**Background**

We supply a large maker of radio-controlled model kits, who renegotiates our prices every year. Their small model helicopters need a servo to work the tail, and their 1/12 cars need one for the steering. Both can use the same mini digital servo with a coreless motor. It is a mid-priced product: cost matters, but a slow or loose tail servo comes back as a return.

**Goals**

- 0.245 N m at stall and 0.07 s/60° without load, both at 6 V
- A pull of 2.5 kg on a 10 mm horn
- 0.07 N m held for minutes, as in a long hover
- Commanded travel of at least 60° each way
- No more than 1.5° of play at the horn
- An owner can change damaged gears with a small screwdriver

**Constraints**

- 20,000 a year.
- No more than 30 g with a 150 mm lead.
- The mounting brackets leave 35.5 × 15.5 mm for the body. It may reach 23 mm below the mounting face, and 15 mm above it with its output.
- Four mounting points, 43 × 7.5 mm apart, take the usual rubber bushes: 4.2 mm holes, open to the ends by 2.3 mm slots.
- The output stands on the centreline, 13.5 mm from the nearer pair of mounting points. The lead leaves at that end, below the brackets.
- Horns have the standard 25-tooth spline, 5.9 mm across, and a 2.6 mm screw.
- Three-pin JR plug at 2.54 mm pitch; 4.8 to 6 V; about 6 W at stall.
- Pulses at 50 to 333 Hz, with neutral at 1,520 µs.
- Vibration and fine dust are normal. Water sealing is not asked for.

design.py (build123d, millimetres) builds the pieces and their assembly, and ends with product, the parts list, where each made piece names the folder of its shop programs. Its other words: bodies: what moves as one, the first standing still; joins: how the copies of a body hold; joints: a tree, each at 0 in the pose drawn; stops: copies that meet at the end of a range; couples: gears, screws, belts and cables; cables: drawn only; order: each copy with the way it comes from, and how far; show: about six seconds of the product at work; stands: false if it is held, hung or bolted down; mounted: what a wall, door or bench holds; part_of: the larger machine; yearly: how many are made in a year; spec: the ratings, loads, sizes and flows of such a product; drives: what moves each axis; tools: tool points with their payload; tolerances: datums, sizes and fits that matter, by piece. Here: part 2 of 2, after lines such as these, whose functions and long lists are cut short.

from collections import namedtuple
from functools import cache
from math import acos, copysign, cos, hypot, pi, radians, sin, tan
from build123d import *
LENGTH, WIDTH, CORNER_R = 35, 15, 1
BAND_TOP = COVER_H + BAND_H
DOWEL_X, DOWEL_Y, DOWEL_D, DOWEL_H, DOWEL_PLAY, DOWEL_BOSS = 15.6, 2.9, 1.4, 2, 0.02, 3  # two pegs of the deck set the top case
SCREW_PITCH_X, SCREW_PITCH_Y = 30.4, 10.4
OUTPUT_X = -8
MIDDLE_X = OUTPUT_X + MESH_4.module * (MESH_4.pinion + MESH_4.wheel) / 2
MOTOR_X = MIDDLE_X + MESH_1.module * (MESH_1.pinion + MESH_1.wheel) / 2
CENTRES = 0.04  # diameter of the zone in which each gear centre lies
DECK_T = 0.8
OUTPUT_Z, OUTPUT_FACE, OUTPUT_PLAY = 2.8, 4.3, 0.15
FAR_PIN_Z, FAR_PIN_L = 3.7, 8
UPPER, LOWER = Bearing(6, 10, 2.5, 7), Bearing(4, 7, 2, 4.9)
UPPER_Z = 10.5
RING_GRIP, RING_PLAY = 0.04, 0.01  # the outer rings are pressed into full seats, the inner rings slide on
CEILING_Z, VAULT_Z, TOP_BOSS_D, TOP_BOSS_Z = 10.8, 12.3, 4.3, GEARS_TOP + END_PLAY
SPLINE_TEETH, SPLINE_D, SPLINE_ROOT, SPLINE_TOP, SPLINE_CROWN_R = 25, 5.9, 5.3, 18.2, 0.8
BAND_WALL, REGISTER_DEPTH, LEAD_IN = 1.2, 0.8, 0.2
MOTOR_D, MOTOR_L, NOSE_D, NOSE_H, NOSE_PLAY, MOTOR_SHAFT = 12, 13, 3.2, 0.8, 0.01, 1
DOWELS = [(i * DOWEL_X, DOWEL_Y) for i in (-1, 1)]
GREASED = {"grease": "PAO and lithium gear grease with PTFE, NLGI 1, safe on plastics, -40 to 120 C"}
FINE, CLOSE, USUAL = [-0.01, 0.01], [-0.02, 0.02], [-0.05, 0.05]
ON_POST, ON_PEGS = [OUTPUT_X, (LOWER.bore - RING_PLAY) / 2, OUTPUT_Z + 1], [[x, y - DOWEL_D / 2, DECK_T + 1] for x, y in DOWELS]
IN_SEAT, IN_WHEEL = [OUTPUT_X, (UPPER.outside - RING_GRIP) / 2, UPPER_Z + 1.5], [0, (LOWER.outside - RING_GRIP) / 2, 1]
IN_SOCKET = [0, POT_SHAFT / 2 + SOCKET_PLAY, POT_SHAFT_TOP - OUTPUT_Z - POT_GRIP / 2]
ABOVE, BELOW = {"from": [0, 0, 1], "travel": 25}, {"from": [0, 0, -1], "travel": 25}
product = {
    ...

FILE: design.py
    "order": [
        {"put": ["Middle case-1"]},
        {"group": "motor", "steps": [{"put": ["Motor can-1", "Motor rotor-1"]}, {"put": ["Motor pinion-1"], **ABOVE}]},
        {"group": "deck", "steps": [
            {"put": ["Gear deck-1"]},
            {"put": ["Potentiometer body-1", "Potentiometer shaft-1"], **BELOW},
            {"put": ["Potentiometer screw-1", "Potentiometer screw-2"], **BELOW},
            {"put": ["First gear-1"], "from": [0, -1, 0], "travel": 20, **GREASED},
            {"put": ["Middle pin-1", "Far pin-1"], **ABOVE, **GREASED}]},
        {"put": ["@deck"], **ABOVE},
        {"put": ["@motor"], **BELOW},
        # The lead and the potentiometer's wires are soldered to the board beside the case; it then goes onto the motor's terminals and the stay.
        {"put": ["Grommet-1"], **BELOW},
        {"put": ["Control board-1"], **BELOW},
        {"put": ["Plug-1"], **ABOVE},
        {"put": ["Second gear-1"], **ABOVE, **GREASED},
        {"group": "output gear", "steps": [{"put": ["Output gear-1"]}, {"put": ["Lower bearing inner ring-1", "Lower bearing outer ring-1"], **BELOW}]},
        # The potentiometer is first turned to mid-travel by its flat; the output gear goes on with its lug toward the cable end.
        {"put": ["@output gear"], **ABOVE, **GREASED},
        {"put": ["Third gear-1"], **ABOVE, **GREASED},
        {"group": "top", "steps": [{"put": ["Top case-1"]}, {"put": ["Upper bearing inner ring-1", "Upper bearing outer ring-1"], **BELOW}]},
        {"put": ["@top"], **ABOVE},
        {"group": "cover", "steps": [{"put": ["Bottom cover-1"]}, {"put": ["Board pad-1"], **ABOVE}]},
        {"put": ["@cover"], **BELOW},
        {"put": [f"Case screw-{k}" for k in (1, 2, 3, 4)], **BELOW},
        {"put": ["Label-1"], **ABOVE},
    ],
    # Pulses of 1.1 to 1.9 ms command 45 degrees each way; the controller goes to 68 at most, well short of the hard stops.
    "show": [
        {"move": {"output": 45}, "seconds": 0.8},
        {"move": {"output": -45}, "seconds": 1.2},
        {"move": {"output": 68}, "seconds": 1.4},
        {"move": {"output": -68}, "seconds": 1.8},
        {"move": {"output": 0}, "seconds": 0.8},
    ],
    "part_of": "radio-controlled model",
    # Both pins and the motor's nose stand within 0.02 of their places: the reaming jigs locate on the deck's post and in the top case's bearing seat.
    # Bearing seats and pegs are moulded to size, on core pins and inserts that are ground to suit the first shots.
    "tolerances": {
        "Gear deck": {"datums": [[MIDDLE_X, -WIDTH / 3, -REGISTER_DEPTH], ON_POST, ON_PEGS[1]],
                      "features": [*[{"at": [x, 0, z], "size": "H7", "position": CENTRES} for x, z in ((MIDDLE_X, 0), (MOTOR_X, FAR_PIN_Z + 1), (MOTOR_X, NOSE_H / 2))],
                                   {"at": ON_POST, "size": FINE}, {"at": ON_PEGS[0], "size": FINE, "position": CENTRES}, {"at": ON_PEGS[1], "size": FINE}]},
        "Top case": {"datums": [[-DOWEL_X + 1, -SCREW_PITCH_Y / 2 + 1, DECK_T], IN_SEAT, [DOWEL_X, DOWEL_Y - (DOWEL_D + DOWEL_PLAY) / 2, DECK_T + 1]],
                     "features": [*[{"at": [x, 0, VAULT_Z - 1], "size": "H7", "position": CENTRES} for x in (MIDDLE_X, MOTOR_X)],
                                  {"at": IN_SEAT, "size": CLOSE}, {"at": [*DOWELS[0], DECK_T + 1], "size": FINE, "position": CENTRES}]},
        "Output gear": {"datums": [[0, LOWER.outside / 2 + 1, 0], IN_WHEEL],
                        "features": [{"at": IN_WHEEL, "size": CLOSE}, {"at": IN_SOCKET, "size": USUAL},
                                     {"at": [0, (UPPER.bore - RING_PLAY) / 2, UPPER_Z - OUTPUT_Z + 1], "size": FINE, "position": CENTRES}]},
    },
    "stands": False,
    "mounted": ["Top case-1"],
    "spec": {
        "grams": 26, "volts": 6, "watts": 6,
        "size": [None, None, BAND_TOP + SPLINE_TOP],
        "loads": [{"joint": "output", "newton_metres": 0.245},
                  {"on": "Output gear-1", "newtons": 24.5, "way": [0, 1, 0], "at": [OUTPUT_X, 0, BAND_TOP + SPLINE_TOP - 1]}],
    },
}
